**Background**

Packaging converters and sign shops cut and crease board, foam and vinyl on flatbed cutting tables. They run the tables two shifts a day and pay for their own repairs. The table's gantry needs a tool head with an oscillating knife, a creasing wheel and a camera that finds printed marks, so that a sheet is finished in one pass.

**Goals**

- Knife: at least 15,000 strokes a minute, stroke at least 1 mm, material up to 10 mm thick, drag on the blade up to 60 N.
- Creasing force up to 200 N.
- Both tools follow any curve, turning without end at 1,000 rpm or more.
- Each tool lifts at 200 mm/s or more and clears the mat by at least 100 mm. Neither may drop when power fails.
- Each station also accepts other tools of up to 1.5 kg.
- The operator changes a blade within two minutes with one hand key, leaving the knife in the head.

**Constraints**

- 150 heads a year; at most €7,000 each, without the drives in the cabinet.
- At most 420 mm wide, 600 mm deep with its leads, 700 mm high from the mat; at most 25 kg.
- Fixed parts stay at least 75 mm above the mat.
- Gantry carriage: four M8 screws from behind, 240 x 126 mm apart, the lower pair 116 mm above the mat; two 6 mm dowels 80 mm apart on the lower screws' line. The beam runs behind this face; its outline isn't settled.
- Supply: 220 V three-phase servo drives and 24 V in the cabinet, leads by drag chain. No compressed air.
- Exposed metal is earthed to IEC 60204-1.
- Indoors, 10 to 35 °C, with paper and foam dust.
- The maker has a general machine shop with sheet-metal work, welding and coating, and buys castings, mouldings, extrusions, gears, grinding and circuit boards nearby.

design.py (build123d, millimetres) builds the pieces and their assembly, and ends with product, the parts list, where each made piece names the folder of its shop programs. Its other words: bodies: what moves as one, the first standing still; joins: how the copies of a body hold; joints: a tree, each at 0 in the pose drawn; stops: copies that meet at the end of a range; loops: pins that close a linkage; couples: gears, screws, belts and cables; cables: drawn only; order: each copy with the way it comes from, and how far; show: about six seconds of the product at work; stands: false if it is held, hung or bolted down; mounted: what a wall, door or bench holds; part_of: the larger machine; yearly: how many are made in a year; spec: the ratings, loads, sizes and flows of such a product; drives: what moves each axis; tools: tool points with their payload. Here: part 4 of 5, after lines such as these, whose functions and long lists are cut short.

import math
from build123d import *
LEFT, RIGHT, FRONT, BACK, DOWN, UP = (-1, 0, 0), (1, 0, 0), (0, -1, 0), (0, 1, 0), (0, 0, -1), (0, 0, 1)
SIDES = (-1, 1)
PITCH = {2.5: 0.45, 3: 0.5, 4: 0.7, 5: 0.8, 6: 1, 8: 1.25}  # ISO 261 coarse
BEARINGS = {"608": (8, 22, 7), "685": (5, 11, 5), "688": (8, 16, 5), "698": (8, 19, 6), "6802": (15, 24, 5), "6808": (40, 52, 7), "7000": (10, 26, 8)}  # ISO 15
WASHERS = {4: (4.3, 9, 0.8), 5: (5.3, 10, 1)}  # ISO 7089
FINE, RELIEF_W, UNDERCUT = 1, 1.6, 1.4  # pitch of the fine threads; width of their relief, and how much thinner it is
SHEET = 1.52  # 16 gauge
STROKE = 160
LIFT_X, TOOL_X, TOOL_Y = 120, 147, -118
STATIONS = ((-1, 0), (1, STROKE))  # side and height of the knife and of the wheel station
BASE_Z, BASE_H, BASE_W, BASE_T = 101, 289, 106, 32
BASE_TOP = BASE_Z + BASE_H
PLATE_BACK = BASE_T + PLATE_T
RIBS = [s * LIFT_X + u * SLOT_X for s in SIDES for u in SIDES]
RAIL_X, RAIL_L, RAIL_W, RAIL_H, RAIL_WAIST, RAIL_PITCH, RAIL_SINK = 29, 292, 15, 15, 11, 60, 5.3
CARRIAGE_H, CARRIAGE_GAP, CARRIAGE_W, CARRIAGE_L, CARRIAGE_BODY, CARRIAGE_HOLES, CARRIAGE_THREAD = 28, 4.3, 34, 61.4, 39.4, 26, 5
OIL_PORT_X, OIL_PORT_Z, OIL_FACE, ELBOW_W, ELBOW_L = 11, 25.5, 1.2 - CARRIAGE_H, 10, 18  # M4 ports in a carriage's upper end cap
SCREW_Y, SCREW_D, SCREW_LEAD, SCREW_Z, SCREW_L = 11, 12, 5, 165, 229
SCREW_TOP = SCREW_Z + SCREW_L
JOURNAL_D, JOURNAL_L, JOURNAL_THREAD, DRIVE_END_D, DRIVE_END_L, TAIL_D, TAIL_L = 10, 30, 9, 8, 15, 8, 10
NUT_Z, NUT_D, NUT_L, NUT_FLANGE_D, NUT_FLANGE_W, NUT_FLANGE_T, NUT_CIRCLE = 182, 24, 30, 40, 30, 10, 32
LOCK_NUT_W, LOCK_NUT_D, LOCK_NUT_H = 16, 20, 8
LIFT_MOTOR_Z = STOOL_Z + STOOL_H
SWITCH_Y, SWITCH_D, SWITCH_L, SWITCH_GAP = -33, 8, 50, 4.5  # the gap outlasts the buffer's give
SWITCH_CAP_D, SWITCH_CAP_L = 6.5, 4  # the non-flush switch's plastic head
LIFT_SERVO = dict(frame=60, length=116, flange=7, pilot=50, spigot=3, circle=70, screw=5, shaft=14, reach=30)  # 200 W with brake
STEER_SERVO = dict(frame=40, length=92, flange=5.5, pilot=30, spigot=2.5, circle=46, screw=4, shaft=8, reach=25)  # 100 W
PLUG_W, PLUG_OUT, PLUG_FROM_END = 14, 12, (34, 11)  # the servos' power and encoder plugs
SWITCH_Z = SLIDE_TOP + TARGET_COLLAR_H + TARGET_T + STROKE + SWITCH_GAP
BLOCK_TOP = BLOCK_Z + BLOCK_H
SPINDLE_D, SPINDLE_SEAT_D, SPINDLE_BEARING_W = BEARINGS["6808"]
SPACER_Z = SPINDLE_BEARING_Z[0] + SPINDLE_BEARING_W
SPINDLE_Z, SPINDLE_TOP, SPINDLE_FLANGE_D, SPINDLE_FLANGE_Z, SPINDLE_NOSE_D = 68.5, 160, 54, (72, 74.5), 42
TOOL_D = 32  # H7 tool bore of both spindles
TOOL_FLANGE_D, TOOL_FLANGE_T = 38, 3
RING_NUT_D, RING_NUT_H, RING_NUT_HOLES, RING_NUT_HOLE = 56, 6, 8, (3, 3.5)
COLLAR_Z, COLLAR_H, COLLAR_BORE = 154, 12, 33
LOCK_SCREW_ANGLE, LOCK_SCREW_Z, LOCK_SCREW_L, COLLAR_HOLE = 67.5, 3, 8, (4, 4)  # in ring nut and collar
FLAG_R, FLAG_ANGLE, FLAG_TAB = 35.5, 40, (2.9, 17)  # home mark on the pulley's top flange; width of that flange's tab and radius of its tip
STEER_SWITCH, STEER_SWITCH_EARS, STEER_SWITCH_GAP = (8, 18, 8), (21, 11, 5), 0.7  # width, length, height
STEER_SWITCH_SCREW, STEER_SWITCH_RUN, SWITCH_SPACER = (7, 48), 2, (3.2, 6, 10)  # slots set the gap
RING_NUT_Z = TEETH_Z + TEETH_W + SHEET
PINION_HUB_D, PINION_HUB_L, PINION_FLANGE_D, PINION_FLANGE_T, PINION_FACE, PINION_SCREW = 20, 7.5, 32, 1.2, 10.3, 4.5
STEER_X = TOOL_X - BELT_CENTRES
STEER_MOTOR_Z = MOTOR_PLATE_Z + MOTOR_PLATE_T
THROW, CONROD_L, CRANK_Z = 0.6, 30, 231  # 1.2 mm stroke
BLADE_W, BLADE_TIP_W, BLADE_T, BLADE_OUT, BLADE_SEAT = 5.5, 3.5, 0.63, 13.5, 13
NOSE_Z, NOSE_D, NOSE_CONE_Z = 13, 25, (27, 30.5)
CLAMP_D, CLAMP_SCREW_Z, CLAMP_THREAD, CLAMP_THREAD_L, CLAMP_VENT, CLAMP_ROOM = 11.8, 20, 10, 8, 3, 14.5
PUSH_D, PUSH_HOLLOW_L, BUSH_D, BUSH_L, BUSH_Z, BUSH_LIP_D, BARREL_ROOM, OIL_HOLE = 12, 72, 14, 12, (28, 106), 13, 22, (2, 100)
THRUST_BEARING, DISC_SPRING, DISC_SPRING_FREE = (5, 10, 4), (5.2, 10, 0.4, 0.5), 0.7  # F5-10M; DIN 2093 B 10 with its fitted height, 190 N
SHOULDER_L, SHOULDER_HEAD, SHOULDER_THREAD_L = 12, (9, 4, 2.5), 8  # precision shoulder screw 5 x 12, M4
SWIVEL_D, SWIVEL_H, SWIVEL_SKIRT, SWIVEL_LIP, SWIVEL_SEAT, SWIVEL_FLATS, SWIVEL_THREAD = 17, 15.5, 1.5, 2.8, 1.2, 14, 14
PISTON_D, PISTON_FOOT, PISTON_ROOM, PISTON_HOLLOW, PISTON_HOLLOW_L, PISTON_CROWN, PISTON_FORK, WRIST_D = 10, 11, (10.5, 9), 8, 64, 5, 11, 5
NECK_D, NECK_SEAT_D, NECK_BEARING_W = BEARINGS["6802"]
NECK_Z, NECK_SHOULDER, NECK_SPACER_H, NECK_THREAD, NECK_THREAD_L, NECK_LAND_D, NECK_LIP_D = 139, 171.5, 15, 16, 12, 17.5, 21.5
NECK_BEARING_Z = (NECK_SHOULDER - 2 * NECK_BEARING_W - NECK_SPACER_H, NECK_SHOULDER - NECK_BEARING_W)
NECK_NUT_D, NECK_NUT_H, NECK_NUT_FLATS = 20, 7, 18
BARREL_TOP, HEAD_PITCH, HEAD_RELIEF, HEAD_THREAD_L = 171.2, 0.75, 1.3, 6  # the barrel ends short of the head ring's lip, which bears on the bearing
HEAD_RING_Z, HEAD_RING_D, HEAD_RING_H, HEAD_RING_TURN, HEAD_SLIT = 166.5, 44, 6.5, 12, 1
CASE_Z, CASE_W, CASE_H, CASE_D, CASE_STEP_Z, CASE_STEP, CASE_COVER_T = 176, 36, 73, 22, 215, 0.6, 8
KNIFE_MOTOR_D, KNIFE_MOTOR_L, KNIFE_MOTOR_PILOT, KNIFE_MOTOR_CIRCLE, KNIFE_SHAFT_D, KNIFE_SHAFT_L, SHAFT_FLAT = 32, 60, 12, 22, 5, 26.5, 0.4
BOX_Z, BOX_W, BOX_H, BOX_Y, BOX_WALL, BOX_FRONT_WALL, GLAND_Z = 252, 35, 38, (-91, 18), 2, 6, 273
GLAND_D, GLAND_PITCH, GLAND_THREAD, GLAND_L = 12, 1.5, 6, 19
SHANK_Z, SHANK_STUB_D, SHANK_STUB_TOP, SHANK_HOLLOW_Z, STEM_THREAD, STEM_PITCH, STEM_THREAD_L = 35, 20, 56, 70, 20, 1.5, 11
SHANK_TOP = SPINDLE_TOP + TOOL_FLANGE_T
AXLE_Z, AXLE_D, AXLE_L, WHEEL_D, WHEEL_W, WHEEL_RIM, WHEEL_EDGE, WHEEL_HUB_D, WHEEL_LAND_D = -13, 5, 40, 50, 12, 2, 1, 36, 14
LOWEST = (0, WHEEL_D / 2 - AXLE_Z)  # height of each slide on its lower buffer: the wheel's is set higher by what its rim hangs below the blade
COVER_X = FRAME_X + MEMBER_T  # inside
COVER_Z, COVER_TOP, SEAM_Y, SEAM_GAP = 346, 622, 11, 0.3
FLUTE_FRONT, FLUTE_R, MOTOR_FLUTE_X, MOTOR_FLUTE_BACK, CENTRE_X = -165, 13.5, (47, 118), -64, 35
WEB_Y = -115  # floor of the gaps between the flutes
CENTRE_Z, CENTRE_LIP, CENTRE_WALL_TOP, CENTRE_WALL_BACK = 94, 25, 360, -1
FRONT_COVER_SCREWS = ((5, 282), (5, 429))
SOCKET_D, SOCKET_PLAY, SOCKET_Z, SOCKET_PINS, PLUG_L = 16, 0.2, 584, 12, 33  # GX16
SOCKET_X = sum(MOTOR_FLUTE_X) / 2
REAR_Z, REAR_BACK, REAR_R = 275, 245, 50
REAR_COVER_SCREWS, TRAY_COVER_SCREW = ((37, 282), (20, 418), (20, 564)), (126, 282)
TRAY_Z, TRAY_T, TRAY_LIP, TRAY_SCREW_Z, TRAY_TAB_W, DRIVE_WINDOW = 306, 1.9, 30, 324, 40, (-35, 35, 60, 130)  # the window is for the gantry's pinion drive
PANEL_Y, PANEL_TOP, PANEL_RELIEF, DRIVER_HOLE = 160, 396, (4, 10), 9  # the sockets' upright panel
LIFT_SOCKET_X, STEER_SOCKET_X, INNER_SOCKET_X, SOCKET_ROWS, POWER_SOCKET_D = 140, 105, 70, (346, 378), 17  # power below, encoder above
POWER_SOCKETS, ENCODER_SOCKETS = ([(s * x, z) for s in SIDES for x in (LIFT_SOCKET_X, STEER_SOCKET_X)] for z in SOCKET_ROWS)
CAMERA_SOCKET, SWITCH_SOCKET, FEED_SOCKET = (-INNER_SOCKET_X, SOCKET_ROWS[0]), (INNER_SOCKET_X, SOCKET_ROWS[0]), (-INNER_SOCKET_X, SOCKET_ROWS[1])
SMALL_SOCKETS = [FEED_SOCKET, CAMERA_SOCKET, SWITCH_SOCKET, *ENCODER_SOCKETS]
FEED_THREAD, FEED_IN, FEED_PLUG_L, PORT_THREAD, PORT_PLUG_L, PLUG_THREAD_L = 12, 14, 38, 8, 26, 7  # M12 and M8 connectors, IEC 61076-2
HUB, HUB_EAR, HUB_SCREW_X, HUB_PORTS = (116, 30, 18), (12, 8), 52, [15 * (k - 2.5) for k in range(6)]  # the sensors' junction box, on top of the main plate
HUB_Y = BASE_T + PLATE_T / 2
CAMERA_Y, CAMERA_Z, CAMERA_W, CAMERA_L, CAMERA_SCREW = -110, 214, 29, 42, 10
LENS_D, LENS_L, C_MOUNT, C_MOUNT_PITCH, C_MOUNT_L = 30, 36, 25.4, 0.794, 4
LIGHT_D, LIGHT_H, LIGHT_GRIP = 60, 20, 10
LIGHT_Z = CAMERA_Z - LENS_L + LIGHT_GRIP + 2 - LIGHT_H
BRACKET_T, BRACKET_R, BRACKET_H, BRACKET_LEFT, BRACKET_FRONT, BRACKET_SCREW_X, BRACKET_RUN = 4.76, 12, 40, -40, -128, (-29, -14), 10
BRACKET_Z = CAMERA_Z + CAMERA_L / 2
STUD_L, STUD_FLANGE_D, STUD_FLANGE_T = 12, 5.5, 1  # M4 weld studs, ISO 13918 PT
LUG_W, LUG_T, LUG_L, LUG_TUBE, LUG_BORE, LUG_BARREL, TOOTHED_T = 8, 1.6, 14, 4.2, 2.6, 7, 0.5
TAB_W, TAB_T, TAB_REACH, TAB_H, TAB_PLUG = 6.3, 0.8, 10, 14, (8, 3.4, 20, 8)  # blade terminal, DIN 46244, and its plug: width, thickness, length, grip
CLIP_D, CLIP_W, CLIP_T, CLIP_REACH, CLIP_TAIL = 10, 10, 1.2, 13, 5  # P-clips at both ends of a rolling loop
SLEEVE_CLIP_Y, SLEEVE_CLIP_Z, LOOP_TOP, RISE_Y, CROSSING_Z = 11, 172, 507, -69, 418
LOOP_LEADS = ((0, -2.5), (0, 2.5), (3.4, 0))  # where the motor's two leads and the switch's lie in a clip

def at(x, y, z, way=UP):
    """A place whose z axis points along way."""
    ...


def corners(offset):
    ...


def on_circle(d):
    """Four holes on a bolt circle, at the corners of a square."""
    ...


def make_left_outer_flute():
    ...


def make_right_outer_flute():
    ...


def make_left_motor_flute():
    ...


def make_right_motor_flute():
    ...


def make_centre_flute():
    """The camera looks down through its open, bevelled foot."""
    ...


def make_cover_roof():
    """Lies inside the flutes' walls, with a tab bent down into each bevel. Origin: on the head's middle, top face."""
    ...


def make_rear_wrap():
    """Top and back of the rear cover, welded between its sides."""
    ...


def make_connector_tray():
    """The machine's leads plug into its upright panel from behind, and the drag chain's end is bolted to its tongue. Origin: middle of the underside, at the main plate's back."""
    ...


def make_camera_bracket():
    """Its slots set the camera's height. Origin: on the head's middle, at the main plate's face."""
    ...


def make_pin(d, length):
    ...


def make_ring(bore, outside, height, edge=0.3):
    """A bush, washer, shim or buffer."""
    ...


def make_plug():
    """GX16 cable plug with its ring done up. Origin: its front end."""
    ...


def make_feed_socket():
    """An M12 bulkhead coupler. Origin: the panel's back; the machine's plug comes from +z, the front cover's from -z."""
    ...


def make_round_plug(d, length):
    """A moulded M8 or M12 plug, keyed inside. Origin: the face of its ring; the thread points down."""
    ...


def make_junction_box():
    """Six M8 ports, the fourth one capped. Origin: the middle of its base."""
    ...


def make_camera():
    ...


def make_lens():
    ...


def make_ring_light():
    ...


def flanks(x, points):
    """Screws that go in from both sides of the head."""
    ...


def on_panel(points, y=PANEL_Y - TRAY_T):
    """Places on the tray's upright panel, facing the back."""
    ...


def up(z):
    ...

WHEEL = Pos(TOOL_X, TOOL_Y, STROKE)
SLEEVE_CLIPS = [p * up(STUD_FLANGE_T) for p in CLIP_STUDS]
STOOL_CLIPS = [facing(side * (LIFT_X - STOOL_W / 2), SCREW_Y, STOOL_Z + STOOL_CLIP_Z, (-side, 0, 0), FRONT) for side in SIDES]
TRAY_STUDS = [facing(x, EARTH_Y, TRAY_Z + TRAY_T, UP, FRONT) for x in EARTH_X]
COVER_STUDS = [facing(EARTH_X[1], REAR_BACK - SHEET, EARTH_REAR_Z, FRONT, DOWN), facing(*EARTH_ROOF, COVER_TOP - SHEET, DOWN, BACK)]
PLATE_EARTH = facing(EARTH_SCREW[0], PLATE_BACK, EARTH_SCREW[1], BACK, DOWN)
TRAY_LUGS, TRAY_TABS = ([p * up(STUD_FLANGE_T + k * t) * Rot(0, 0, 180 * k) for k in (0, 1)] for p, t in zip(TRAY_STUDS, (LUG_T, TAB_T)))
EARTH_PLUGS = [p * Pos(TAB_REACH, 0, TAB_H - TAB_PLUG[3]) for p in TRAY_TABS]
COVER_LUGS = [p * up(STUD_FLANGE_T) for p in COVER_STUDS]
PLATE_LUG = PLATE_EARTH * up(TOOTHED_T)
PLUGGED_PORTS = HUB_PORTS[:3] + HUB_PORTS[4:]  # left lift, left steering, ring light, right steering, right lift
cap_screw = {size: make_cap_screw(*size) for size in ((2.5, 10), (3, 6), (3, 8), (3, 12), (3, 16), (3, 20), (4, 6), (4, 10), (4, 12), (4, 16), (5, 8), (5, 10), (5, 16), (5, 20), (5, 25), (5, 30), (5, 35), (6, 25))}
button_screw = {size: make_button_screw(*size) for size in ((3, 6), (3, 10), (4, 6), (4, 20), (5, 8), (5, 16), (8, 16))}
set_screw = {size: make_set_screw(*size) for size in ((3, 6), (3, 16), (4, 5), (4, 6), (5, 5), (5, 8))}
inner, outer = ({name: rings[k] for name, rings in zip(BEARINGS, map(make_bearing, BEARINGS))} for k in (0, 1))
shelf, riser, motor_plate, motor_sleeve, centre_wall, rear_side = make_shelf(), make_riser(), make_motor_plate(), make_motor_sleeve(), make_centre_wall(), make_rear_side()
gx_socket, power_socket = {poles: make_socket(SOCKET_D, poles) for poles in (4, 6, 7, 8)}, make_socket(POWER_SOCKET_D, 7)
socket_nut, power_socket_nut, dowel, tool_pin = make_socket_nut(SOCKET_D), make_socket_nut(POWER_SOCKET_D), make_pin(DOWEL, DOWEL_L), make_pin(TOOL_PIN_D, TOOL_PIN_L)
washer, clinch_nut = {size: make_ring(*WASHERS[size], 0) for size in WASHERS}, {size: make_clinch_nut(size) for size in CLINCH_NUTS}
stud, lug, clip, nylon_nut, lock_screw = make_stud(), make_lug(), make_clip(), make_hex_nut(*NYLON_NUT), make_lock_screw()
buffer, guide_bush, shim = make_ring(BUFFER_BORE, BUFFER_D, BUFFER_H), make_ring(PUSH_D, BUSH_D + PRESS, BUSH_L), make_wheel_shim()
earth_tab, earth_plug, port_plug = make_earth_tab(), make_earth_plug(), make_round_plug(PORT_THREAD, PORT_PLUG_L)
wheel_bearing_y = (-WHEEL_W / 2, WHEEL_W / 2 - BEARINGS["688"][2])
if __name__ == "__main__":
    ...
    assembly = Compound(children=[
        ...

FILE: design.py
        *[WHEEL * at(0, y, AXLE_Z, BACK) * outer["688"] for y in wheel_bearing_y],  # Wheel bearing outer ring
        *[WHEEL * at(0, 0, AXLE_Z, (0, s, 0)) * shim for s in SIDES],  # Wheel shim
        WHEEL * at(0, -AXLE_L / 2, AXLE_Z, BACK) * make_pin(AXLE_D, AXLE_L),  # Wheel axle-1
        Pos(0, BASE_T, BRACKET_Z) * make_camera_bracket(),  # Camera bracket-1
        *[at(x, BASE_T - BRACKET_T, BRACKET_Z, FRONT) * washer[5] for x in BRACKET_SCREW_X],  # Bracket washer
        *[at(x, BASE_T - BRACKET_T - WASHERS[5][2], BRACKET_Z, FRONT) * cap_screw[5, 16] for x in BRACKET_SCREW_X],  # Bracket screw
        Pos(0, CAMERA_Y, CAMERA_Z) * make_camera(),  # Camera-1
        *[at(CAMERA_W / 2 + BRACKET_T, CAMERA_Y + y, BRACKET_Z + z, RIGHT) * cap_screw[3, 8] for y, z in corners(CAMERA_SCREW)],  # Camera screw
        Pos(0, CAMERA_Y, CAMERA_Z - LENS_L) * make_lens(),  # Lens-1
        Pos(0, CAMERA_Y, LIGHT_Z) * make_ring_light(),  # Ring light-1
        at(0, CAMERA_Y - LENS_D / 2 - 16, LIGHT_Z + LIGHT_H - LIGHT_GRIP / 2, FRONT) * set_screw[3, 16],  # Light screw-1
        Pos(0, PLATE_BACK, TRAY_Z) * make_connector_tray(),  # Connector tray-1
        *[at(x, PLATE_BACK + TRAY_T, TRAY_SCREW_Z, BACK) * cap_screw[5, 10] for x in RIBS],  # Tray screw
        *[at(s * (COVER_X - TRAY_T), *TRAY_COVER_SCREW, (-s, 0, 0)) * clinch_nut[5] for s in SIDES],  # Clinch nut
        *[p * power_socket for p in on_panel(POWER_SOCKETS)],  # Power socket
        *[p * power_socket_nut for p in on_panel(POWER_SOCKETS, PANEL_Y)],  # Power socket nut
        *[p * gx_socket[6] for p in on_panel(ENCODER_SOCKETS)],  # Signal socket
        *[p * gx_socket[7] for p in on_panel([SWITCH_SOCKET])],  # Switch socket
        *[p * gx_socket[8] for p in on_panel([CAMERA_SOCKET])],  # Camera socket
        *[p * make_feed_socket() for p in on_panel([FEED_SOCKET])],  # Feed socket
        *[p * socket_nut for p in on_panel(SMALL_SOCKETS, PANEL_Y)],  # Tray socket nut
        at(FEED_SOCKET[0], PANEL_Y - TRAY_T - FEED_IN, FEED_SOCKET[1], FRONT) * make_round_plug(FEED_THREAD, FEED_PLUG_L),  # Feed plug-1
        Pos(0, HUB_Y, BASE_TOP) * make_junction_box(),  # Junction box-1
        *[Pos(s * HUB_SCREW_X, HUB_Y, BASE_TOP + HUB_EAR[1]) * cap_screw[4, 16] for s in SIDES],  # Junction box screw
        *[Pos(x, HUB_Y, BASE_TOP + HUB[2]) * port_plug for x in PLUGGED_PORTS],  # Port plug
        *[p * stud for p in TRAY_STUDS + COVER_STUDS],  # Earth stud
        *[p * lug for p in (*TRAY_LUGS, *COVER_LUGS, PLATE_LUG)],  # Earth lug
        *[p * earth_tab for p in TRAY_TABS],  # Earth tab
        *[p * earth_plug for p in EARTH_PLUGS],  # Earth plug
        *[p * nylon_nut for p in (TRAY_LUGS[1] * up(LUG_T), TRAY_TABS[1] * up(TAB_T), *[lug * up(LUG_T) for lug in COVER_LUGS])],  # Earth nut
        PLATE_EARTH * make_ring(WASHERS[4][0], LUG_W, TOOTHED_T, 0),  # Earth washer-1
        PLATE_LUG * up(LUG_T) * cap_screw[4, 10],  # Earth screw-1
        up(COVER_Z) * make_left_outer_flute(),  # Left outer flute-1
        up(COVER_Z) * make_right_outer_flute(),  # Right outer flute-1
        up(COVER_Z) * make_left_motor_flute(),  # Left motor flute-1
        up(COVER_Z) * make_right_motor_flute(),  # Right motor flute-1
        up(COVER_Z) * make_centre_flute(),  # Centre flute-1
        *[Pos(s * (CENTRE_X - SHEET / 2), WEB_Y + SHEET, CENTRE_Z) * centre_wall for s in SIDES],  # Centre wall
        up(COVER_TOP) * make_cover_roof(),  # Cover roof-1
        *[p * button_screw[5, 8] for p in flanks(COVER_X + SHEET, FRONT_COVER_SCREWS)],  # Front cover screw
        at(-SOCKET_X, FLUTE_FRONT + SHEET, SOCKET_Z, FRONT) * gx_socket[4],  # Knife socket-1
        at(-SOCKET_X, FLUTE_FRONT, SOCKET_Z, FRONT) * socket_nut,  # Knife socket nut-1
        at(-SOCKET_X, FLUTE_FRONT + SHEET - 1, SOCKET_Z, FRONT) * make_plug(),  # Knife plug-1
        *[Pos(x, 0, REAR_Z) * rear_side for x in (-COVER_X - SHEET, COVER_X)],  # Rear side
        up(REAR_Z) * make_rear_wrap(),  # Rear wrap-1
        *[p * button_screw[5, 8] for p in flanks(COVER_X + SHEET, (*REAR_COVER_SCREWS, TRAY_COVER_SCREW))],  # Rear cover screw
    ])

# ---------------------------------------------------------------- product

# Copies at one station, or in all where a piece isn't part of a station
COUNT = {"Member bolt": 3, "Member screw": 2, "Foot screw": 2, "Base washer": 8, "Base screw": 8, "Rail": 2, "Rail screw": 10, "Carriage": 4, "Nut screw": 4, "Support screw": 2, "Thrust block screw": 4,
         "Thrust bearing inner ring": 2, "Thrust bearing outer ring": 2, "Stool screw": 4, "Lift motor screw": 4, "Switch nut": 2, "Carriage screw": 16, "Housing screw": 4, "Slide dowel": 2,
         "Slide screw": 4, "Block dowel": 2, "Block screw": 4, "Accessory screw": 2, "Bearing cap screw": 4, "Spindle bearing inner ring": 2, "Spindle bearing outer ring": 2,
         "Switch spacer": 2, "Switch screw": 2, "Shelf screw": 2, "Tension screw": 4, "Pulley screw": 2, "Steering motor screw": 4, "Front cover screw": 2, "Rear cover screw": 4, "Box screw": 2,
         "Guide bush": 2, "Swivel bearing inner ring": 2, "Swivel bearing outer ring": 2, "Swivel spring": 2, "Crank cover dowel": 2,
         "Neck bearing inner ring": 2, "Neck bearing outer ring": 2, "Crank cover screw": 4, "Knife motor screw": 4, "Rod screw": 2,
         "Link screw": 2, "Floor screw": 4, "Board screw": 4, "Wheel bearing inner ring": 2, "Wheel bearing outer ring": 2, "Wheel shim": 2, "Bracket washer": 2, "Bracket screw": 2, "Camera screw": 4,
         "Tray screw": 4, "Power socket": len(POWER_SOCKETS), "Power socket nut": len(POWER_SOCKETS), "Signal socket": len(ENCODER_SOCKETS), "Tray socket nut": len(SMALL_SOCKETS),
         "Junction box screw": 2, "Port plug": len(PLUGGED_PORTS), "Earth plug": 2}
TOOLS, HANDS = ("knife", "wheel"), ("Left", "Right")


def copies(*names, k=0):
    """The copies of these pieces at station k."""
    return [f"{name}-{k * COUNT.get(name, 1) + n + 1}" for name in names for n in range(COUNT.get(name, 1))]


def made(name, material, finish, *threads):
    return name, {"folder": name.lower().replace(" ", "_"), "material": material, "finish": finish, **({"threads": list(threads)} if threads else {})}


def thread(male, d, pitch, start, way, length):
    return {"male": male, "d": d, "pitch": pitch, "from": list(start), "to": [a + b * length for a, b in zip(start, way)]}


def bearing(name, size):
    return {f"{name} {ring} ring": {"bought": f"BEARING {size}"} for ring in ("inner", "outer")}


def sealed_bearing(name, size, *grams, kind="deep groove", seal="2RS"):
    bought = "{} ball bearing {}-{}, {} x {} x {}".format(kind, size, seal, *BEARINGS[size])
    return {f"{name} {ring} ring": {"bought": bought, "material": "steel", "finish": "steel", "grams": g} for ring, g in zip(("inner", "outer"), grams)}


def panel_socket(bought, d, grams):
    return {"bought": bought, "material": "zinc", "finish": "nickel", "grams": grams, "threads": [thread(True, d, FINE, (0, 0, 0), UP, 11.5)]}


def panel_nut(d):
    return {"bought": f"socket's ring nut M{d} x 1", "material": "brass", "finish": "nickel", "grams": 1.4, "threads": [thread(False, d, FINE, (0, 0, 0), UP, 2)]}


def round_plug(bought, d, grams):
    return {"bought": bought, "material": "TPE", "finish": "black plastic", "grams": grams, "threads": [thread(True, d, FINE, (0, 0, 0), DOWN, PLUG_THREAD_L)]}


def put(names, way=None, travel=40):
    return {"put": names, **({"from": list(way), "travel": travel} if way else {})}


def group(name, steps, way, travel):
    return [{"group": name, "steps": steps}, put([f"@{name}"], way, travel)]


def bearing_rings(name, n):
    return [f"{name} inner ring-{n}", f"{name} outer ring-{n}"]


ALLOY, SHEET_ALLOY, STAINLESS, BRASS = "aluminium 6061-T6", "aluminium 5052-H32", "stainless steel 303", "brass C360"
SATIN, BLACK, CHARCOAL, GREY, BRIGHT, OXIDE = "aluminium", "#1b1b1d paint", "#3c4048 paint", "#77777a paint", "stainless steel", "blackened steel"
LINED_STEEL = "mild steel strip with sintered bronze and PTFE lining"
BALL_SCREW = "ball screw and nut 12 x 5, C7, thread 229 long, 3.8 kN"
LIFT_SERVO_NAME = "AC servo motor 220 V 200 W, 60 frame, 0.64 N m, 3000 rpm, with 17-bit encoder and 24 V brake"
STEER_SERVO_NAME = "AC servo motor 220 V 100 W, 40 frame, 0.32 N m, 3000 rpm, with 17-bit encoder"
KNIFE_MOTOR_NAME = "brushless motor 24 V 80 W, 32 x 60, 20000 rpm, with Hall sensors"
GX16 = "GX aviation connector, 16 mm panel socket, {} pins, 125 V, 5 A"

pieces = dict([
    *[made(name, ALLOY, SATIN) for name in ("Main plate", "Left side member", "Right side member", "Foot bar", "Lift base", "Nut housing", "Thrust block", "Motor stool", "Left slide", "Right slide",
                                            "Left tool block", "Right tool block", "Inner spacer", "Outer spacer", "Spindle pulley", "Shelf", "Riser", "Restraint link",
                                            "Box floor", "Driver box")],
    *[made(name, ALLOY, "black anodised aluminium") for name in ("Lower support", "Saddle")],
    *[made(name, STAINLESS, BRIGHT) for name in ("Screw spacer", "Neck spacer", "Neck sleeve", "Eccentric", "Shank collar", "Wheel fork", "Creasing wheel", "Wheel shim")],
    *[made(name, SHEET_ALLOY, CHARCOAL) for name in ("Left outer flute", "Right outer flute", "Left motor flute", "Right motor flute", "Centre flute", "Centre wall", "Cover roof", "Motor sleeve")],
    *[made(name, SHEET_ALLOY, GREY) for name in ("Rear side", "Rear wrap")],
    *[made(name, SHEET_ALLOY, SATIN) for name in ("Connector tray", "Camera bracket", "Bearing cap")],
    made("Pulley flange", "mild steel S235", "zinc steel"),
    *[made(name, "mild steel S235", OXIDE) for name in ("Motor plate", "Switch target")],
    made("Spindle", STAINLESS, BRIGHT, thread(True, SPINDLE_D, FINE, (0, 0, SPINDLE_TOP - SPINDLE_Z), DOWN, SPINDLE_TOP - RING_NUT_Z - 1)),
    made("Ring nut", STAINLESS, BRIGHT, thread(False, SPINDLE_D, FINE, (0, 0, 0), UP, RING_NUT_H)),
    made("Tool collar", ALLOY, SATIN, thread(False, SPINDLE_D, FINE, (0, 0, 0), UP, SPINDLE_TOP + TOOL_FLANGE_T - 2 - COLLAR_Z)),
    made("Knife barrel", STAINLESS, BRIGHT, thread(True, TOOL_D, HEAD_PITCH, (0, 0, BARREL_TOP - NOSE_Z), DOWN, HEAD_THREAD_L)),
    made("Head ring", STAINLESS, BRIGHT, thread(False, TOOL_D, HEAD_PITCH, (0, 0, 0), UP, NECK_SHOULDER - HEAD_RELIEF - HEAD_RING_Z)),
    made("Neck", "phosphor bronze", "nickel", thread(True, NECK_THREAD, FINE, (0, 0, CASE_Z + NECK_THREAD_L - NECK_Z), DOWN, NECK_THREAD_L - 2),
         thread(True, NECK_D, FINE, (0, 0, 0), UP, NECK_BEARING_Z[0] - RELIEF_W - NECK_Z)),
    made("Neck nut", STAINLESS, BRIGHT, thread(False, NECK_D, FINE, (0, 0, 0), UP, NECK_NUT_H)),
    made("Crank housing", BRASS, "brass", thread(False, NECK_THREAD, FINE, (0, 0, 0), UP, NECK_THREAD_L + 2)),
    made("Crank cover", BRASS, "brass"),
    made("Piston", "aluminium 7075-T6", SATIN, thread(True, SWIVEL_THREAD, FINE, (0, 0, 0), UP, PISTON_FOOT)),
    made("Swivel nut", "aluminium 7075-T6", SATIN, thread(False, SWIVEL_THREAD, FINE, (0, 0, SWIVEL_H), DOWN, 8)),
    made("Connecting rod", "aluminium 7075-T6", SATIN),
    made("Push rod", "aluminium 7075-T6", SATIN, thread(False, CLAMP_THREAD, FINE, (0, 0, 0), UP, CLAMP_THREAD_L + 2)),
    made("Restraint rod", "hardened shaft steel", "steel"),
    made("Blade clamp", "alloy steel 42CrMo4", OXIDE, thread(True, CLAMP_THREAD, FINE, (0, 0, BLADE_SEAT + CLAMP_THREAD_L), DOWN, CLAMP_THREAD_L - RELIEF_W)),
    made("Anvil", "alloy steel 42CrMo4", OXIDE),
    made("Wheel shank", STAINLESS, BRIGHT, thread(False, STEM_THREAD, STEM_PITCH, (0, 0, SHANK_TOP - SHANK_Z), DOWN, STEM_THREAD_L + 2)),
    made("Shank stem", STAINLESS, BRIGHT, thread(True, STEM_THREAD, STEM_PITCH, (0, 0, -STEM_THREAD_L), UP, STEM_THREAD_L - 3)),
    made("Driver board", "FR4", "green"),
])
for size, names in {
    "ISO4762 M2.5x10": ["Head ring screw"], "ISO4762 M3x6": ["Knife motor screw", "Board screw"], "ISO4762 M3x8": ["Camera screw"],
    "ISO4762 M3x12": ["Floor screw", "Link screw"], "ISO4762 M3x16": ["Crank cover screw"], "ISO4762 M3x20": ["Switch screw"],
    "ISO4762 M4x6": ["Sleeve screw"], "ISO4762 M4x10": ["Carriage screw", "Steering motor screw", "Stool clip screw", "Earth screw"], "ISO4762 M4x12": ["Rear plate screw"],
    "ISO4762 M4x16": ["Rail screw", "Housing screw", "Tension screw", "Front plate screw", "Junction box screw"], "ISO4762 M5x8": ["Accessory screw"], "ISO4762 M5x10": ["Tray screw"],
    "ISO4762 M5x16": ["Lift motor screw", "Bracket screw"], "ISO4762 M5x20": ["Foot screw", "Stool screw"], "ISO4762 M5x25": ["Thrust block screw", "Slide screw"],
    "ISO4762 M5x30": ["Shelf screw"], "ISO4762 M5x35": ["Base screw"], "ISO4762 M6x25": ["Block screw"],
    "ISO7380 M3x6": ["Box screw"], "ISO7380 M3x10": ["Pinch screw"], "ISO7380 M4x6": ["Oil screw"], "ISO7380 M4x20": ["Nut screw"],
    "ISO7380 M5x8": ["Front cover screw", "Rear cover screw"], "ISO7380 M5x16": ["Member screw"], "ISO7380 M8x16": ["Member bolt"],
    "ISO10642 M3x8": ["Bearing cap screw"], "ISO10642 M4x12": ["Support screw"],
    "ISO4026 M3x6": ["Eccentric screw"], "ISO4026 M3x16": ["Light screw"], "ISO4026 M4x5": ["Pulley screw", "Blade screw"], "ISO4026 M4x6": ["Rod screw"],
    "ISO4026 M5x5": ["Shank collar screw"], "ISO4026 M5x8": ["Fork screw"],
    "ISO2338 3x6": ["Tool pin"], "ISO2338 3x28": ["Crank cover dowel"], "ISO2338 4x16": ["Block dowel"], "ISO2338 4x32": ["Slide dowel"], "ISO2338 5x40": ["Wheel axle"],
    "ISO10511 M4": ["Sleeve clip nut", "Earth nut"], "ISO4035 M8x1": ["Switch nut"], "CLINCH M5": ["Clinch nut"],
    "ISO7089 M4": ["Stool clip washer", "Sleeve clip washer"], "ISO7089 M5": ["Base washer", "Bracket washer"],
}.items():
    pieces.update({name: {"bought": size} for name in names})
for name in ("Member screw", "Front cover screw", "Rear cover screw", "Front plate screw", "Sleeve screw", "Accessory screw", "Pinch screw", "Head ring screw"):
    pieces[name]["finish"] = BRIGHT
pieces["Base washer"]["finish"] = OXIDE
pieces.update({
    **bearing("Tail bearing", "608"),
    **{f"Swivel bearing {ring} ring": {"bought": "thrust ball bearing F5-10M, 5 x 10 x 4, 830 N static", "material": "steel", "finish": "steel", "grams": g} for ring, g in (("inner", 0.5), ("outer", 0.8))},
    "Swivel shim": {"bought": "shim ring 5 x 10 x 0.2, steel, DIN 988, thickness chosen at assembly in steps of 0.1", "material": "steel", "finish": "steel", "grams": 0.09},
    "Swivel spring": {"bought": f"disc spring DIN 2093 B, 10 x 5.2 x 0.4, 209 N, free {DISC_SPRING_FREE}", "material": "spring steel", "finish": OXIDE, "grams": 0.18, "flexible": True},
    "Swivel screw": {"bought": "precision shoulder screw 5 x 12, M4, 12.9, shoulder length +0.05/0", "material": "steel", "finish": OXIDE, "grams": 4.3, "threads": [thread(True, 4, PITCH[4], (0, 0, -2), DOWN, SHOULDER_THREAD_L - 2)]},
    "Wrist pin": {"bought": "hardened dowel pin 5 m6 x 10 with M3 pulling thread, DIN 7979 D", "material": "hardened steel, 60 HRC", "finish": "steel", "grams": 1.2},
    "Key pin": {"bought": "hardened dowel pin 3 m6 x 8, steel, ISO 8734", "material": "hardened steel, 60 HRC", "finish": "steel", "grams": 0.44},
    "Switch spacer": {"bought": "aluminium round spacer M3 x 10, plain, outside 6", "material": "aluminium", "finish": SATIN, "grams": 0.55},
    **sealed_bearing("Crank bearing", "685", 0.6, 1.2), **sealed_bearing("Wheel bearing", "688", 1.3, 2.3),
    **sealed_bearing("Big end", "698", 2.2, 5, seal="2Z/C4"), **sealed_bearing("Spindle bearing", "6808", 12, 20), **sealed_bearing("Neck bearing", "6802", 2.6, 4.4),
    **sealed_bearing("Thrust bearing", "7000", 6, 13, kind="matched angular contact"),
    "Rail": {"bought": f"profile rail 15, {RAIL_L} long", "material": "steel", "finish": "steel", "grams": 424},
    "Carriage": {"bought": "ball carriage for profile rail 15, 11.4 kN", "material": "steel", "finish": OXIDE, "grams": 180,
                 "threads": [thread(False, 4, PITCH[4], (x, -CARRIAGE_H, z), BACK, CARRIAGE_THREAD) for x, z in corners(CARRIAGE_HOLES / 2)]
                 + [thread(False, 4, PITCH[4], (s * OIL_PORT_X, OIL_FACE, OIL_PORT_Z), BACK, CARRIAGE_THREAD) for s in SIDES]},
    "Oil elbow": {"bought": "elbow oiler M4", "material": "brass", "finish": "nickel", "grams": 13, "threads": [thread(True, 4, PITCH[4], (0, 0, 0), DOWN, CARRIAGE_THREAD - 1)]},
    "Ball screw": {"bought": BALL_SCREW, "material": "steel", "finish": "steel", "grams": 210, "threads": [thread(True, JOURNAL_D, FINE, (0, 0, SCREW_L + JOURNAL_L), DOWN, JOURNAL_THREAD)]},
    "Ball nut": {"bought": BALL_SCREW, "material": "steel", "finish": "steel", "grams": 137},
    "Lock nut": {"bought": "precision lock nut M10 x 1 with locking screw, 16 square x 8", "material": "steel", "finish": OXIDE, "grams": 9, "threads": [thread(False, JOURNAL_D, FINE, (0, 0, 0), UP, LOCK_NUT_H)]},
    **{name: {"bought": "set screw with brass tip M3 x 8, socket 1.5", "material": "steel", "finish": OXIDE, "grams": 0.3, "threads": [thread(True, 3, PITCH[3], (0, 0, 0.7), UP, LOCK_SCREW_L - 0.7)]}
       for name in ("Ring nut screw", "Tool collar screw")},
    "Tail circlip": {"bought": "shaft circlip DIN 471 8 x 0.8", "material": "spring steel", "finish": OXIDE, "grams": 0.2, "flexible": True},
    **{name: {"bought": "polyurethane buffer ring 14 x 22 x 9, 95 Shore A", "material": "polyurethane rubber", "finish": "black rubber", "grams": 2.5} for name in ("Lower buffer", "Upper buffer")},
    "Coupling": {"bought": "backlash-free jaw coupling 30 x 35 with clamp hubs, bores 8 and 14, 7.5 N m", "material": "aluminium", "finish": SATIN, "grams": 50},
    "Lift motor": {"bought": LIFT_SERVO_NAME, "material": "aluminium", "finish": BLACK, "grams": 1000},
    "Lift rotor": {"bought": LIFT_SERVO_NAME, "material": "steel", "finish": "steel", "grams": 300},
    "Steering motor": {"bought": STEER_SERVO_NAME, "material": "aluminium", "finish": BLACK, "grams": 380},
    "Steering rotor": {"bought": STEER_SERVO_NAME, "material": "steel", "finish": "steel", "grams": 120},
    "Knife motor": {"bought": KNIFE_MOTOR_NAME, "material": "steel", "finish": BLACK, "grams": 200,
                    "threads": [thread(False, 3, PITCH[3], (x, y, 0), DOWN, 5) for x, y in on_circle(KNIFE_MOTOR_CIRCLE)]},
    "Knife rotor": {"bought": KNIFE_MOTOR_NAME, "material": "steel", "finish": SATIN, "grams": 70},
    "Lift switch": {"bought": "inductive proximity switch M8 x 1, non-flush, triple distance, 24 V PNP, range 6 mm on mild steel", "material": "brass", "finish": "nickel", "grams": 15,
                    "threads": [thread(True, SWITCH_D, FINE, (0, 0, SWITCH_CAP_L), UP, SWITCH_L - 5 - SWITCH_CAP_L)]},
    "Steering switch": {"bought": "miniature inductive proximity switch, face 8 x 8, 24 V PNP, 2.5 mm on steel", "material": "ABS", "finish": "black plastic", "grams": 8},
    "Pulley key": {"bought": "parallel key DIN 6885 A 4 x 4 x 10", "material": "steel", "finish": "steel", "grams": 1.2},
    "Motor pulley": {"bought": "timing pulley HTD 3M, 30 teeth, for a 9 mm belt, bore 8", "material": "aluminium", "finish": SATIN, "grams": 24,
                     "threads": [thread(False, 4, PITCH[4], (way[0] * PINION_HUB_D / 2, way[1] * PINION_HUB_D / 2, -PINION_SCREW), [-a for a in way], 6) for way in (RIGHT, BACK)]},
    "Belt": {"bought": "timing belt HTD 270-3M-9", "material": "rubber", "finish": "black rubber", "grams": 5},
    "Guide bush": {"bought": "wrapped composite bush 12 x 14 x 12", "material": LINED_STEEL, "finish": "tin-plated steel", "grams": 3.7},
    "Small end bush": {"bought": "wrapped composite bush 5 x 7 x 5", "material": LINED_STEEL, "finish": "tin-plated steel", "grams": 0.7},
    "Grommet": {"bought": "rubber grommet for an 8 mm hole, 8 x 5, 1.5 mm panel", "material": "rubber", "finish": "black rubber", "grams": 0.5, "flexible": True},
    **{name: {"bought": "nylon P-clip 10 mm, 10 wide, M4, black", "material": "PA6", "finish": "black plastic", "grams": 0.85, "flexible": True} for name in ("Stool clip", "Sleeve clip")},
    **{name: {"bought": "weld stud M4 x 12, ISO 13918 PT, aluminium", "material": SHEET_ALLOY, "finish": SATIN, "grams": 0.4, "threads": [thread(True, 4, PITCH[4], (0, 0, 2), UP, STUD_L - 2)]}
       for name in ("Clip stud", "Earth stud")},  # masked for coating
    "Earth lug": {"bought": "bare ring terminal 2.5 mm2, M4", "material": "copper", "finish": "tin", "grams": 1.2},
    "Earth washer": {"bought": "serrated lock washer DIN 6798 A 4.3", "material": "spring steel", "finish": "zinc steel", "grams": 0.1},  # its teeth bite through the anodising; drawn flat
    "Earth tab": {"bought": "blade terminal 6.3 x 0.8, DIN 46244, angled, M4", "material": "brass", "finish": "tin", "grams": 1.1},
    "Earth plug": {"bought": "insulated latching receptacle 6.3 x 0.8 for 2.5 mm2, a spring clip", "material": "brass", "finish": "yellow plastic", "grams": 1.5},
    "Blade": {"bought": "carbide oscillating blade 0.63 x 5.5 x 26.5", "material": "tungsten carbide", "finish": "steel", "grams": 1.1},

    "Camera": {"bought": "CCD camera 29 x 29, C-mount, 24 V 3 W", "material": "aluminium", "finish": BLACK, "grams": 70,
               "threads": [thread(False, C_MOUNT, C_MOUNT_PITCH, (0, 0, 0), UP, C_MOUNT_L + 2),
                           *[thread(False, 3, PITCH[3], (CAMERA_W / 2, y, CAMERA_L / 2 + z), LEFT, 4.5) for y, z in corners(CAMERA_SCREW)]]},
    "Lens": {"bought": "C-mount lens 16 mm f/1.8", "material": "aluminium", "finish": BLACK, "grams": 60, "threads": [thread(True, C_MOUNT, C_MOUNT_PITCH, (0, 0, LENS_L), UP, C_MOUNT_L)]},
    "Ring light": {"bought": "LED ring light 60 mm, 24 V 3 W", "material": "aluminium", "finish": BLACK, "grams": 60,
                   "threads": [thread(False, 3, PITCH[3], (0, -LIGHT_D / 2, LIGHT_H - LIGHT_GRIP / 2), BACK, (LIGHT_D - LENS_D) / 2)]},
    "Gland": {"bought": "brass cable gland M12 x 1.5, cable 3 to 6.5 mm", "material": "brass", "finish": "nickel", "grams": 12, "threads": [thread(True, GLAND_D, GLAND_PITCH, (0, 0, 0), DOWN, GLAND_THREAD)]},
    "Junction box": {"bought": "sensor junction box, 6 ports M8 3-pole, 24 V, 2 A a port, with moulded lead", "material": "PBT-GF30", "finish": "black plastic", "grams": 75,
                     "threads": [thread(False, PORT_THREAD, FINE, (x, 0, HUB[2]), DOWN, PLUG_THREAD_L + 2) for x in PLUGGED_PORTS]},
    "Port plug": round_plug("moulded M8 plug, 3 poles, 60 V, 3 A", PORT_THREAD, 5),
    "Feed plug": round_plug("moulded M12 plug, T-coded, 4 poles, 63 V, 12 A", FEED_THREAD, 15),
    "Feed socket": {"bought": "M12 bulkhead coupler, T-coded, 4 poles, 63 V, 12 A", "material": "brass", "finish": "nickel", "grams": 28,
                    "threads": [thread(True, SOCKET_D, FINE, (0, 0, 0), UP, 8), thread(False, FEED_THREAD, FINE, (0, 0, -FEED_IN), UP, PLUG_THREAD_L + 2)]},
    **{name: panel_socket(GX16.format(poles), SOCKET_D, 12) for name, poles in (("Knife socket", 4), ("Signal socket", 6), ("Switch socket", 7), ("Camera socket", 8))},
    "Power socket": panel_socket("servo power panel socket M17, 6 poles and leading earth, 630 V, 14 A", POWER_SOCKET_D, 18),
    "Tray socket nut": panel_nut(SOCKET_D), "Knife socket nut": panel_nut(SOCKET_D), "Power socket nut": panel_nut(POWER_SOCKET_D),
    "Knife plug": {"bought": "GX aviation cable plug, 16 mm, 4 poles, 125 V, 5 A", "material": "zinc", "finish": "nickel", "grams": 24, "threads": [thread(False, SOCKET_D, FINE, (0, 0, 3.5), UP, 7)]},
})

bodies, joins, joints, stops, couples, drives = {"frame": ["Main plate-1"]}, [], [], [], [], []
for k, ((side, rise), tool, hand) in enumerate(zip(STATIONS, TOOLS, HANDS)):
    n, block = k + 1, f"{hand} tool block-1"
    bodies[f"{tool} slide"] = [f"{hand} slide-1", block, *copies(
        "Carriage", "Oil elbow", "Ball nut", "Nut housing", "Nut screw", "Saddle", "Switch target", "Carriage screw", "Housing screw", "Slide dowel", "Slide screw", "Block dowel", "Block screw", "Accessory screw", "Bearing cap",
        "Bearing cap screw", "Spindle bearing outer ring", "Outer spacer", "Switch spacer", "Steering switch", "Switch screw", "Shelf", "Shelf screw", "Riser", "Tension screw", "Motor plate", "Belt", "Steering motor",
        "Steering motor screw", "Motor sleeve", "Front plate screw", "Rear plate screw", "Sleeve screw", "Clip stud", "Sleeve clip", "Sleeve clip washer", "Sleeve clip nut", k=k)]
    bodies[f"{tool} screw"] = copies("Ball screw", "Tail bearing inner ring", "Tail circlip", "Thrust bearing inner ring", "Screw spacer", "Lock nut", "Coupling", "Lift rotor", k=k)
    bodies[f"{tool} spindle"] = copies("Spindle", "Spindle bearing inner ring", "Inner spacer", "Pulley key", "Spindle pulley", "Pulley flange", "Ring nut", "Ring nut screw", "Tool collar", "Tool collar screw", "Tool pin", k=k)
    bodies[f"{tool} pinion"] = copies("Steering rotor", "Motor pulley", "Pulley screw", k=k)
    joints += [
        {"name": f"{tool} lift", "type": "slide", "on": "frame", "moves": f"{tool} slide", "at": [side * LIFT_X, SCREW_Y, NUT_Z + rise], "axis": UP, "range": [LOWEST[k] - rise, STROKE - rise]},  # buffer to buffer
        {"name": f"{tool} lift screw", "type": "hinge", "on": "frame", "moves": f"{tool} screw", "at": [side * LIFT_X, SCREW_Y, SCREW_TOP], "axis": UP},
        {"name": f"{tool} steering", "type": "hinge", "on": f"{tool} slide", "moves": f"{tool} spindle", "at": [side * TOOL_X, TOOL_Y, SPACER_Z + rise], "axis": UP},
        {"name": f"{tool} steering rotor", "type": "hinge", "on": f"{tool} slide", "moves": f"{tool} pinion", "at": [side * STEER_X, TOOL_Y, STEER_MOTOR_Z + rise], "axis": UP},
    ]
    stops += [{"joint": f"{tool} lift", "at": end - rise, "between": [f"Ball nut-{n}", f"{name} buffer-{n}"]} for end, name in ((LOWEST[k], "Lower"), (STROKE, "Upper"))]
    couples += [
        {"follows": f"{tool} lift screw", "drive": f"{tool} lift", "ratio": -360 / SCREW_LEAD, "between": copies("Ball screw", "Ball nut", k=k), "unit": True},
        {"follows": f"{tool} steering rotor", "drive": f"{tool} steering", "between": copies("Motor pulley", "Spindle pulley", k=k), "belt": f"Belt-{n}"},
    ]
    drives += [
        {"joint": f"{tool} lift", "by": copies("Lift motor", "Lift rotor", k=k), "rated": 700, "peak": 2100, "speed": 250, "brake": True},
        {"joint": f"{tool} steering", "by": copies("Steering motor", "Steering rotor", k=k), "rated": 0.6, "peak": 1.8, "speed": 9000},
    ]
    joins += [[f"Lower buffer-{n}", f"Lower support-{2 * n - 1}", "glue"], [f"Upper buffer-{n}", f"Thrust block-{n}", "glue"],
              [f"Coupling-{n}", f"Ball screw-{n}", "clamp"], [f"Coupling-{n}", f"Lift rotor-{n}", "clamp"],
              [f"Tail bearing inner ring-{n}", f"Ball screw-{n}", "press"],  # a k6 journal, drawn at its nominal size
              [f"Clinch nut-{n}", "Connector tray-1", "press"], [f"Earth plug-{n}", f"Earth tab-{n}", "clamp"], [f"Clip stud-{n}", f"Motor sleeve-{n}", "weld"], [f"Earth stud-{n}", "Connector tray-1", "weld"],
              *[[pin, f"Saddle-{n}", "press"] for pin in copies("Slide dowel", "Switch target", k=k)], *[[pin, block, "press"] for pin in copies("Block dowel", k=k)],
              *[[f"{hand} {flute} flute-1", "Cover roof-1", "weld"] for flute in ("outer", "motor")], [f"{hand} outer flute-1", f"{hand} motor flute-1", "weld"],
              [f"{hand} motor flute-1", "Centre flute-1", "weld"], [f"Centre wall-{n}", "Centre flute-1", "weld"], [f"Rear side-{n}", "Rear wrap-1", "weld"]]

bodies["knife slide"] += copies("Neck", "Neck bearing inner ring", "Neck sleeve", "Neck nut", "Crank housing", "Crank cover dowel", "Crank cover", "Crank cover screw", "Oil screw",
                                "Crank bearing outer ring", "Knife motor", "Knife motor screw",
                                "Restraint rod", "Rod screw", "Restraint link", "Link screw", "Pinch screw", "Box floor", "Grommet", "Floor screw", "Driver board", "Board screw", "Driver box", "Box screw", "Gland")
bodies["knife slide"] += copies("Box screw", k=1)
bodies["knife spindle"] += copies("Knife barrel", "Guide bush", "Key pin", "Head ring", "Head ring screw", "Neck bearing outer ring", "Neck spacer")
bodies["wheel spindle"] += copies("Wheel shank", "Shank stem", "Shank collar", "Shank collar screw", "Wheel fork", "Fork screw", "Wheel axle", "Wheel shim", "Wheel bearing inner ring")
bodies.update({
    "crank": copies("Knife rotor", "Eccentric", "Eccentric screw", "Big end inner ring", "Crank bearing inner ring"),
    "connecting rod": copies("Connecting rod", "Big end outer ring", "Small end bush"),
    "piston": copies("Piston", "Wrist pin", "Swivel nut", "Swivel bearing outer ring"),
    "blade": copies("Push rod", "Swivel screw", "Swivel spring", "Swivel shim", "Swivel bearing inner ring", "Blade clamp", "Anvil", "Blade", "Blade screw"),
    "wheel": copies("Creasing wheel", "Wheel bearing outer ring"),
})
joints += [
    {"name": "oscillator", "type": "hinge", "on": "knife slide", "moves": "crank", "at": [-TOOL_X, TOOL_Y, CRANK_Z], "axis": BACK},
    {"name": "big end", "type": "hinge", "on": "crank", "moves": "connecting rod", "at": [-TOOL_X, TOOL_Y, CRANK_Z - THROW], "axis": BACK},
    {"name": "piston stroke", "type": "slide", "on": "knife slide", "moves": "piston", "at": [-TOOL_X, TOOL_Y, CASE_Z], "axis": UP, "range": [0, 2 * THROW]},
    {"name": "blade stroke", "type": "slide", "on": "knife spindle", "moves": "blade", "at": [-TOOL_X, TOOL_Y, BUSH_Z[1]], "axis": UP, "range": [0, 2 * THROW]},
    {"name": "wheel axle", "type": "hinge", "on": "wheel spindle", "moves": "wheel", "at": [TOOL_X, TOOL_Y, AXLE_Z + STROKE], "axis": BACK},
]
drives += [{"joint": "oscillator", "by": ["Knife motor-1", "Knife rotor-1"], "rated": 0.038, "peak": 0.052, "speed": 120000}]
# The neck and its nut, the swivel nut, the blade clamp, the stem and the knife's inner screws go in with threadlocker, which gives way to heat; it isn't listed as glue
joins += [["Centre flute-1", "Cover roof-1", "weld"], ["Earth stud-3", "Rear wrap-1", "weld"], ["Earth stud-4", "Cover roof-1", "weld"], ["Restraint link-1", "Restraint rod-1", "clamp"],
          ["Head ring-1", "Knife barrel-1", "clamp"],
          *[[a, b, "press"] for a, b in (("Tool pin-1", "Knife barrel-1"), ("Tool pin-2", "Wheel shank-1"), ("Guide bush-1", "Knife barrel-1"), ("Guide bush-2", "Knife barrel-1"),
                                         ("Neck bearing inner ring-1", "Neck-1"), ("Neck bearing inner ring-2", "Neck-1"), ("Wrist pin-1", "Piston-1"),
                                         ("Key pin-1", "Knife barrel-1"), ("Anvil-1", "Blade clamp-1"), ("Big end inner ring-1", "Eccentric-1"), ("Big end outer ring-1", "Connecting rod-1"),
                                         ("Small end bush-1", "Connecting rod-1"), ("Crank bearing outer ring-1", "Crank cover-1"), ("Crank cover dowel-1", "Crank housing-1"), ("Crank cover dowel-2", "Crank housing-1"),
                                         ("Wheel axle-1", "Wheel fork-1"), ("Wheel bearing outer ring-1", "Creasing wheel-1"), ("Wheel bearing outer ring-2", "Creasing wheel-1"))]]


LOCK_WAY = Vector(RIGHT).rotate(Axis.Z, LOCK_SCREW_ANGLE)


def lift_steps(k):
    """Base, rails, screw and motor of one lift."""
    n = k + 1
    support = [put([f"Lower support-{2 * n - 1}"]), put([f"Lower buffer-{n}"], UP)]
    tail, tail_screws = ([put(["Lower support-2"], DOWN)], copies("Support screw", k=2)) if LOWEST[k] else ([], [])
    thrust = [put([f"Thrust block-{n}"]), put([f"Upper buffer-{n}"], DOWN), put(bearing_rings("Thrust bearing", 2 * n - 1), UP), put(bearing_rings("Thrust bearing", 2 * n), UP),
              put([f"Lift switch-{n}"], UP, 60), put([f"Switch nut-{2 * n - 1}"], DOWN, 20), put([f"Switch nut-{2 * n}"], UP)]
    screw = [put(copies("Ball screw", "Ball nut", k=k)), put([f"Nut housing-{n}"], DOWN, 260), put(copies("Nut screw", k=k), UP),
             *group(f"lower support {n}", support, DOWN, 40 + LOWEST[k]), *tail, put(bearing_rings("Tail bearing", n), DOWN), put([f"Tail circlip-{n}"], DOWN, 20), *group(f"thrust block {n}", thrust, UP, 80),
             put([f"Screw spacer-{n}"], UP), put([f"Lock nut-{n}"], UP), put([f"Motor stool-{n}"], UP), put(copies("Stool screw", k=k), DOWN)]
    saddle = [put([f"Saddle-{n}"]), put([f"Switch target-{n}"], UP, 20)]
    return [put([f"Lift base-{n}"], FRONT), put(copies("Base washer", k=k), FRONT), put(copies("Base screw", k=k), FRONT),
            *group(f"screw {n}", screw, FRONT, 80), put(copies("Thrust block screw", k=k), UP, 100), put(copies("Support screw", k=k) + tail_screws, BACK),
            put(copies("Rail", k=k), FRONT), put(copies("Rail screw", k=k), FRONT),
            put(copies("Carriage", k=k)[1::2], DOWN, 310), put(copies("Carriage", k=k)[::2], DOWN, 250),
            put([f"Coupling-{n}"], UP, 80), put(copies("Lift motor", "Lift rotor", k=k), UP), put(copies("Lift motor screw", k=k), UP, 130),
            put([f"Oil elbow-{n}"], FRONT), *group(f"saddle {n}", saddle, FRONT, 40), put(copies("Carriage screw", "Housing screw", k=k), FRONT), put(copies("Slide dowel", k=k), FRONT),
            *[put([name], (RIGHT, LEFT)[k], 20) for name in copies("Stool clip", "Stool clip washer", "Stool clip screw", k=k)]]


def steering_steps(k):
    """The tool block is screwed to its slide on the bench; spindle and belt drive follow once the slide is on its saddle."""
    n, hand, inward, ways = k + 1, HANDS[k], (RIGHT, LEFT)[k], ((RIGHT, BACK), (LEFT, FRONT))[k]
    carrier = [put([f"{hand} tool block-1"]), put(bearing_rings("Spindle bearing", 2 * n), DOWN, 70), put(copies("Inner spacer", "Outer spacer", k=k), DOWN, 60),
               put(bearing_rings("Spindle bearing", 2 * n - 1), DOWN), put([f"Bearing cap-{n}"], DOWN), put(copies("Bearing cap screw", "Accessory screw", k=k), DOWN),
               put(copies("Switch spacer", k=k), UP), put([f"Steering switch-{n}"], UP), put(copies("Switch screw", k=k), UP), put([f"Shelf-{n}"], inward), put(copies("Shelf screw", k=k), inward, 80),
               put(copies("Block dowel", k=k), BACK), put([f"{hand} slide-1"], BACK), put(copies("Block screw", k=k), BACK)]
    motor = [put([f"Motor plate-{n}"]), put(copies("Steering motor", "Steering rotor", k=k), UP), put(copies("Steering motor screw", k=k), UP, 110), put([f"Motor pulley-{n}"], DOWN),
             *[put([screw], way, 20) for screw, way in zip(copies("Pulley screw", k=k), ways)]]
    sleeve = [put([f"Motor sleeve-{n}"]), *[put([name], (LEFT, RIGHT)[k], 20) for name in copies("Clip stud", "Sleeve clip", "Sleeve clip washer", "Sleeve clip nut", k=k)]]
    return [*group(f"slide {n}", carrier, FRONT, 60), put(copies("Slide screw", k=k), FRONT), put([f"Spindle-{n}"], DOWN, 100), put([f"Pulley key-{n}"], FRONT, 20),
            put([f"Spindle pulley-{n}"], UP), put([f"Riser-{n}"], UP), put(copies("Tension screw", k=k), DOWN), *group(f"steering motor {n}", motor, UP, 40),
            {"put": [f"Belt-{n}"], "in_place": "wound"},  # an endless belt, slipped over both pulleys while the riser is slid in
            put([f"Rear plate screw-{n}"], UP, 110), put([f"Pulley flange-{n}"], UP), put([f"Ring nut-{n}"], UP), put([f"Ring nut screw-{n}"], LOCK_WAY, 10),
            *group(f"sleeve {n}", sleeve, UP, 110), put(copies("Front plate screw", "Sleeve screw", k=k), UP)]


def knife_steps():
    neck = [put(["Neck-1"]), put(["Head ring-1"], DOWN), put(bearing_rings("Neck bearing", 2), DOWN), put(["Neck sleeve-1", "Neck spacer-1"], DOWN), put(bearing_rings("Neck bearing", 1), DOWN),
            put(["Neck nut-1"], DOWN, 20)]
    rod = [put(["Connecting rod-1"]), put(bearing_rings("Big end", 1), BACK), put(["Small end bush-1"], BACK), put(["Eccentric-1"], BACK)]
    swivel = [put(["Swivel screw-1"]), put(["Swivel spring-2"], DOWN), put(["Swivel spring-1"], DOWN), put(["Swivel shim-1"], DOWN), put(bearing_rings("Swivel bearing", 2), DOWN),
              put(["Swivel nut-1"], DOWN), put(bearing_rings("Swivel bearing", 1), DOWN), put(["Push rod-1"], DOWN)]
    plunger = [*swivel, *group("blade clamp", [put(["Blade clamp-1"]), put(["Anvil-1"], DOWN)], DOWN, 20), put(["Piston-1"], UP)]
    cover = [put(["Crank cover-1"]), put(bearing_rings("Crank bearing", 1), FRONT)]
    barrel = [put(["Knife barrel-1"]), put(["Guide bush-1"], DOWN, 60), put(["Guide bush-2"], UP, 80), put(["Key pin-1"], BACK, 20), put(["Tool pin-1"], FRONT, 20), put(["Tool collar-1"], UP)]
    knife = [put(["Crank housing-1"]), put(copies("Crank cover dowel"), BACK), put(["Knife motor-1", "Knife rotor-1"], FRONT), put(copies("Knife motor screw"), BACK), *group("neck", neck, DOWN, 30),
             *group("connecting rod", rod, BACK, 40), put(["Eccentric screw-1"], UP), *group("plunger", plunger, DOWN, 80), put(["Wrist pin-1"], BACK),
             *group("crank cover", cover, BACK, 30), put(copies("Crank cover screw", "Oil screw"), BACK), *group("barrel", barrel, DOWN, 170),
             put(["Head ring screw-1"], Vector(LEFT).rotate(Axis.Z, HEAD_RING_TURN), 25), put(["Blade-1"], DOWN), put(["Blade screw-1"], FRONT),
             put(["Box floor-1"], UP), put(copies("Floor screw", "Grommet"), UP), put(["Driver board-1"], UP), put(copies("Board screw"), UP), put(["Driver box-1"], UP, 50),
             put(copies("Box screw"), LEFT), put(copies("Box screw", k=1), RIGHT), put(["Gland-1"], FRONT), put(["Restraint link-1"], LEFT), put(copies("Link screw"), LEFT)]
    return [*group("knife", knife, UP, 170), put(["Tool collar screw-1"], LOCK_WAY, 10), put(["Restraint rod-1"], UP, 140), put(copies("Rod screw", "Pinch screw"), LEFT)]


def wheel_steps():
    shank = [put(["Wheel shank-1"]), put(["Tool pin-2"], FRONT, 20), put(["Shank stem-1"], UP)]
    wheel = [put(["Creasing wheel-1"]), put(bearing_rings("Wheel bearing", 1), FRONT), put(bearing_rings("Wheel bearing", 2), BACK), put(["Wheel shim-1"], FRONT), put(["Wheel shim-2"], BACK)]
    fork = [put(["Wheel fork-1"]), *group("wheel", wheel, DOWN, 50), put(["Wheel axle-1"], FRONT, 50)]
    return [*group("shank", shank, UP, 140), put(["Tool collar-2"], UP, 70), put(["Tool collar screw-2"], LOCK_WAY, 10), put(["Shank collar-1"], DOWN), put(["Shank collar screw-1"], BACK),
            *group("fork", fork, DOWN, 40), put(["Fork screw-1"], RIGHT)]


def earthing(way, stud, *lugs, kind="lug"):
    return [put([name], way, 20) for name in (f"Earth stud-{stud}", *[f"Earth {kind}-{n}" for n in lugs], f"Earth nut-{stud}")]


def cover_steps():
    """Each cover brings its own leads. The front cover's are plugged in from the open back; the rear cover's is long enough to be plugged in before that cover slides on."""
    tray = [put(["Connector tray-1"]), put(["Clinch nut-1"], RIGHT, 20), put(["Clinch nut-2"], LEFT, 20), *earthing(UP, 1, 1, 2), *earthing(UP, 2, 1, 2, kind="tab"),
            put(copies("Power socket", "Signal socket", "Switch socket", "Camera socket", "Feed socket"), FRONT, 25), put(copies("Power socket nut", "Tray socket nut"), BACK)]
    hood = [put(["Cover roof-1"]), put(["Centre flute-1"], FRONT, 80), put(["Left motor flute-1", "Right motor flute-1"], DOWN, 40), put(["Left outer flute-1", "Right outer flute-1"], DOWN, 40),
            put(["Centre wall-1", "Centre wall-2"], DOWN, 300), *earthing(DOWN, 4, 4), put(["Knife socket-1"], BACK, 30), put(["Knife socket nut-1"], FRONT)]
    rear = [put(["Rear wrap-1"]), put(["Rear side-1"], LEFT), put(["Rear side-2"], RIGHT), *earthing(FRONT, 3, 3)]
    return [*group("tray", tray, BACK, 40), put(copies("Tray screw"), BACK), *[put([name], BACK, 20) for name in ("Earth washer-1", "Earth lug-5", "Earth screw-1")],
            put(["Junction box-1"], UP), put(copies("Junction box screw", "Port plug"), UP),
            *group("front cover", hood, UP, 540), put(["Feed plug-1"], FRONT, 15), put(copies("Earth plug"), UP, 20), *group("rear cover", rear, BACK, 250),
            *[put(copies("Front cover screw", "Rear cover screw", k=k), way) for k, way in enumerate((LEFT, RIGHT))], put(["Knife plug-1"], FRONT)]


camera = [put(["Camera-1"]), put(["Lens-1"], DOWN), put(["Ring light-1"], DOWN), put(["Light screw-1"], FRONT)]
order = [put(["Main plate-1"]), put(["Camera bracket-1"], FRONT), put(copies("Bracket washer"), FRONT), put(copies("Bracket screw"), FRONT), *group("camera", camera, LEFT, 60), put(copies("Camera screw"), RIGHT),
         *lift_steps(0), *lift_steps(1), put(["Foot bar-1"], DOWN), put(copies("Foot screw") + copies("Foot screw", k=1), DOWN),
         put(["Left side member-1"], LEFT), put(copies("Member bolt", "Member screw"), LEFT), put(["Right side member-1"], RIGHT), put(copies("Member bolt", "Member screw", k=1), RIGHT),
         *steering_steps(0), *steering_steps(1), *knife_steps(), *wheel_steps(), *cover_steps()]


def cable(d, *points, finish="black rubber"):
    """Each point is a body, x, y, z and the way that the cable runs there."""
    return {"d": d, "finish": finish, "through": [[body, [x, y, z], list(way)] for body, x, y, z, way in points]}


def to_socket(x, z):
    """The last stretch, onto the pins of a socket in the tray's panel."""
    pins = PANEL_Y - TRAY_T - SOCKET_PINS
    return [("frame", x, pins - 5, z, BACK), ("frame", x, pins, z, BACK)]


def to_port(n):
    """The last stretch, down into a plug on the junction box."""
    top = BASE_TOP + HUB[2] + PORT_PLUG_L
    return [("frame", PLUGGED_PORTS[n], HUB_Y, top + 5, DOWN), ("frame", PLUGGED_PORTS[n], HUB_Y, top, DOWN)]


def rolling_loop(k, n):
    """Lead n arches from the clip in a motor sleeve to the clip on the lift's stool, and the arch rolls as the slide lifts."""
    (side, rise), slide, (out, back) = STATIONS[k], f"{TOOLS[k]} slide", LOOP_LEADS[n]
    (x0, y0, z0), (x1, y1, z1) = ((clips[k] * Pos(-CLIP_REACH - back, 0, CLIP_D / 2 + CLIP_T + out)).position for clips in (SLEEVE_CLIPS, STOOL_CLIPS))
    return [(slide, x0, y0, z0 - CLIP_W, UP), (slide, x0, y0, z0 + CLIP_W, UP), ("frame", (x0 + x1) / 2, (y0 + y1) / 2, LOOP_TOP + rise / 2, (x1 - x0, y1 - y0, 0)),
            ("frame", x1, y1, z1 + CLIP_W, DOWN), ("frame", x1, y1, z1 - CLIP_W / 2, DOWN), ("frame", x1, y1 + 25, CROSSING_Z - 6, (0, 1, -0.3))]


def station_cables(k):
    (side, rise), slide = STATIONS[k], f"{TOOLS[k]} slide"
    leads, (_, length, height) = [], STEER_SWITCH
    for n, (back, d, row) in enumerate(zip(PLUG_FROM_END, (6, 5), SOCKET_ROWS)):  # power, then encoder
        y, z = SCREW_Y + LIFT_SERVO["frame"] / 2 + PLUG_OUT, LIFT_MOTOR_Z + LIFT_SERVO["length"] - back
        leads.append(cable(d, ("frame", side * LIFT_X, y, z, BACK), ("frame", side * LIFT_SOCKET_X, y + 40 + 15 * n, (z + row) / 2, DOWN), *to_socket(side * LIFT_SOCKET_X, row)))
        y, z = TOOL_Y + STEER_SERVO["frame"] / 2 + PLUG_OUT, STEER_MOTOR_Z + STEER_SERVO["length"] - back + rise
        leads.append(cable(5, (slide, side * STEER_X, y, z, BACK), (slide, side * (STEER_X - 8 + 8 * n), RISE_Y, z + 22, (-0.2 * side, 0, 1)), *rolling_loop(k, n), *to_socket(side * STEER_SOCKET_X, row)))
    y, z = TOOL_Y + FLAG_R + STEER_SWITCH_GAP + length - 3, BLOCK_TOP + SWITCH_SPACER[2] + height + rise
    leads.append(cable(3, (slide, side * TOOL_X, y, z, UP), (slide, side * (TOOL_X - 20), RISE_Y, z + 14, (-side, 0, 0)), (slide, side * (STEER_X + 24), RISE_Y, z + 30, UP),
                       (slide, side * (STEER_X + 14), RISE_Y, BOX_Z + rise, (-0.3 * side, 0, 1)), *rolling_loop(k, 2),
                       ("frame", side * HUB_SCREW_X, PLATE_BACK + 12, CROSSING_Z + 22, (-0.4 * side, 0, 1)), *to_port((1, 3)[k])))
    leads.append(cable(3, ("frame", side * LIFT_X, SWITCH_Y, SWITCH_Z + SWITCH_L, UP), ("frame", side * (LIFT_X - 35), SWITCH_Y, CROSSING_Z + 40, (-side, 0.1, 0)),
                       ("frame", side * HUB_SCREW_X, SCREW_Y, CROSSING_Z + 42, (-0.3 * side, 1, 0)), *to_port((0, 4)[k])))
    return leads
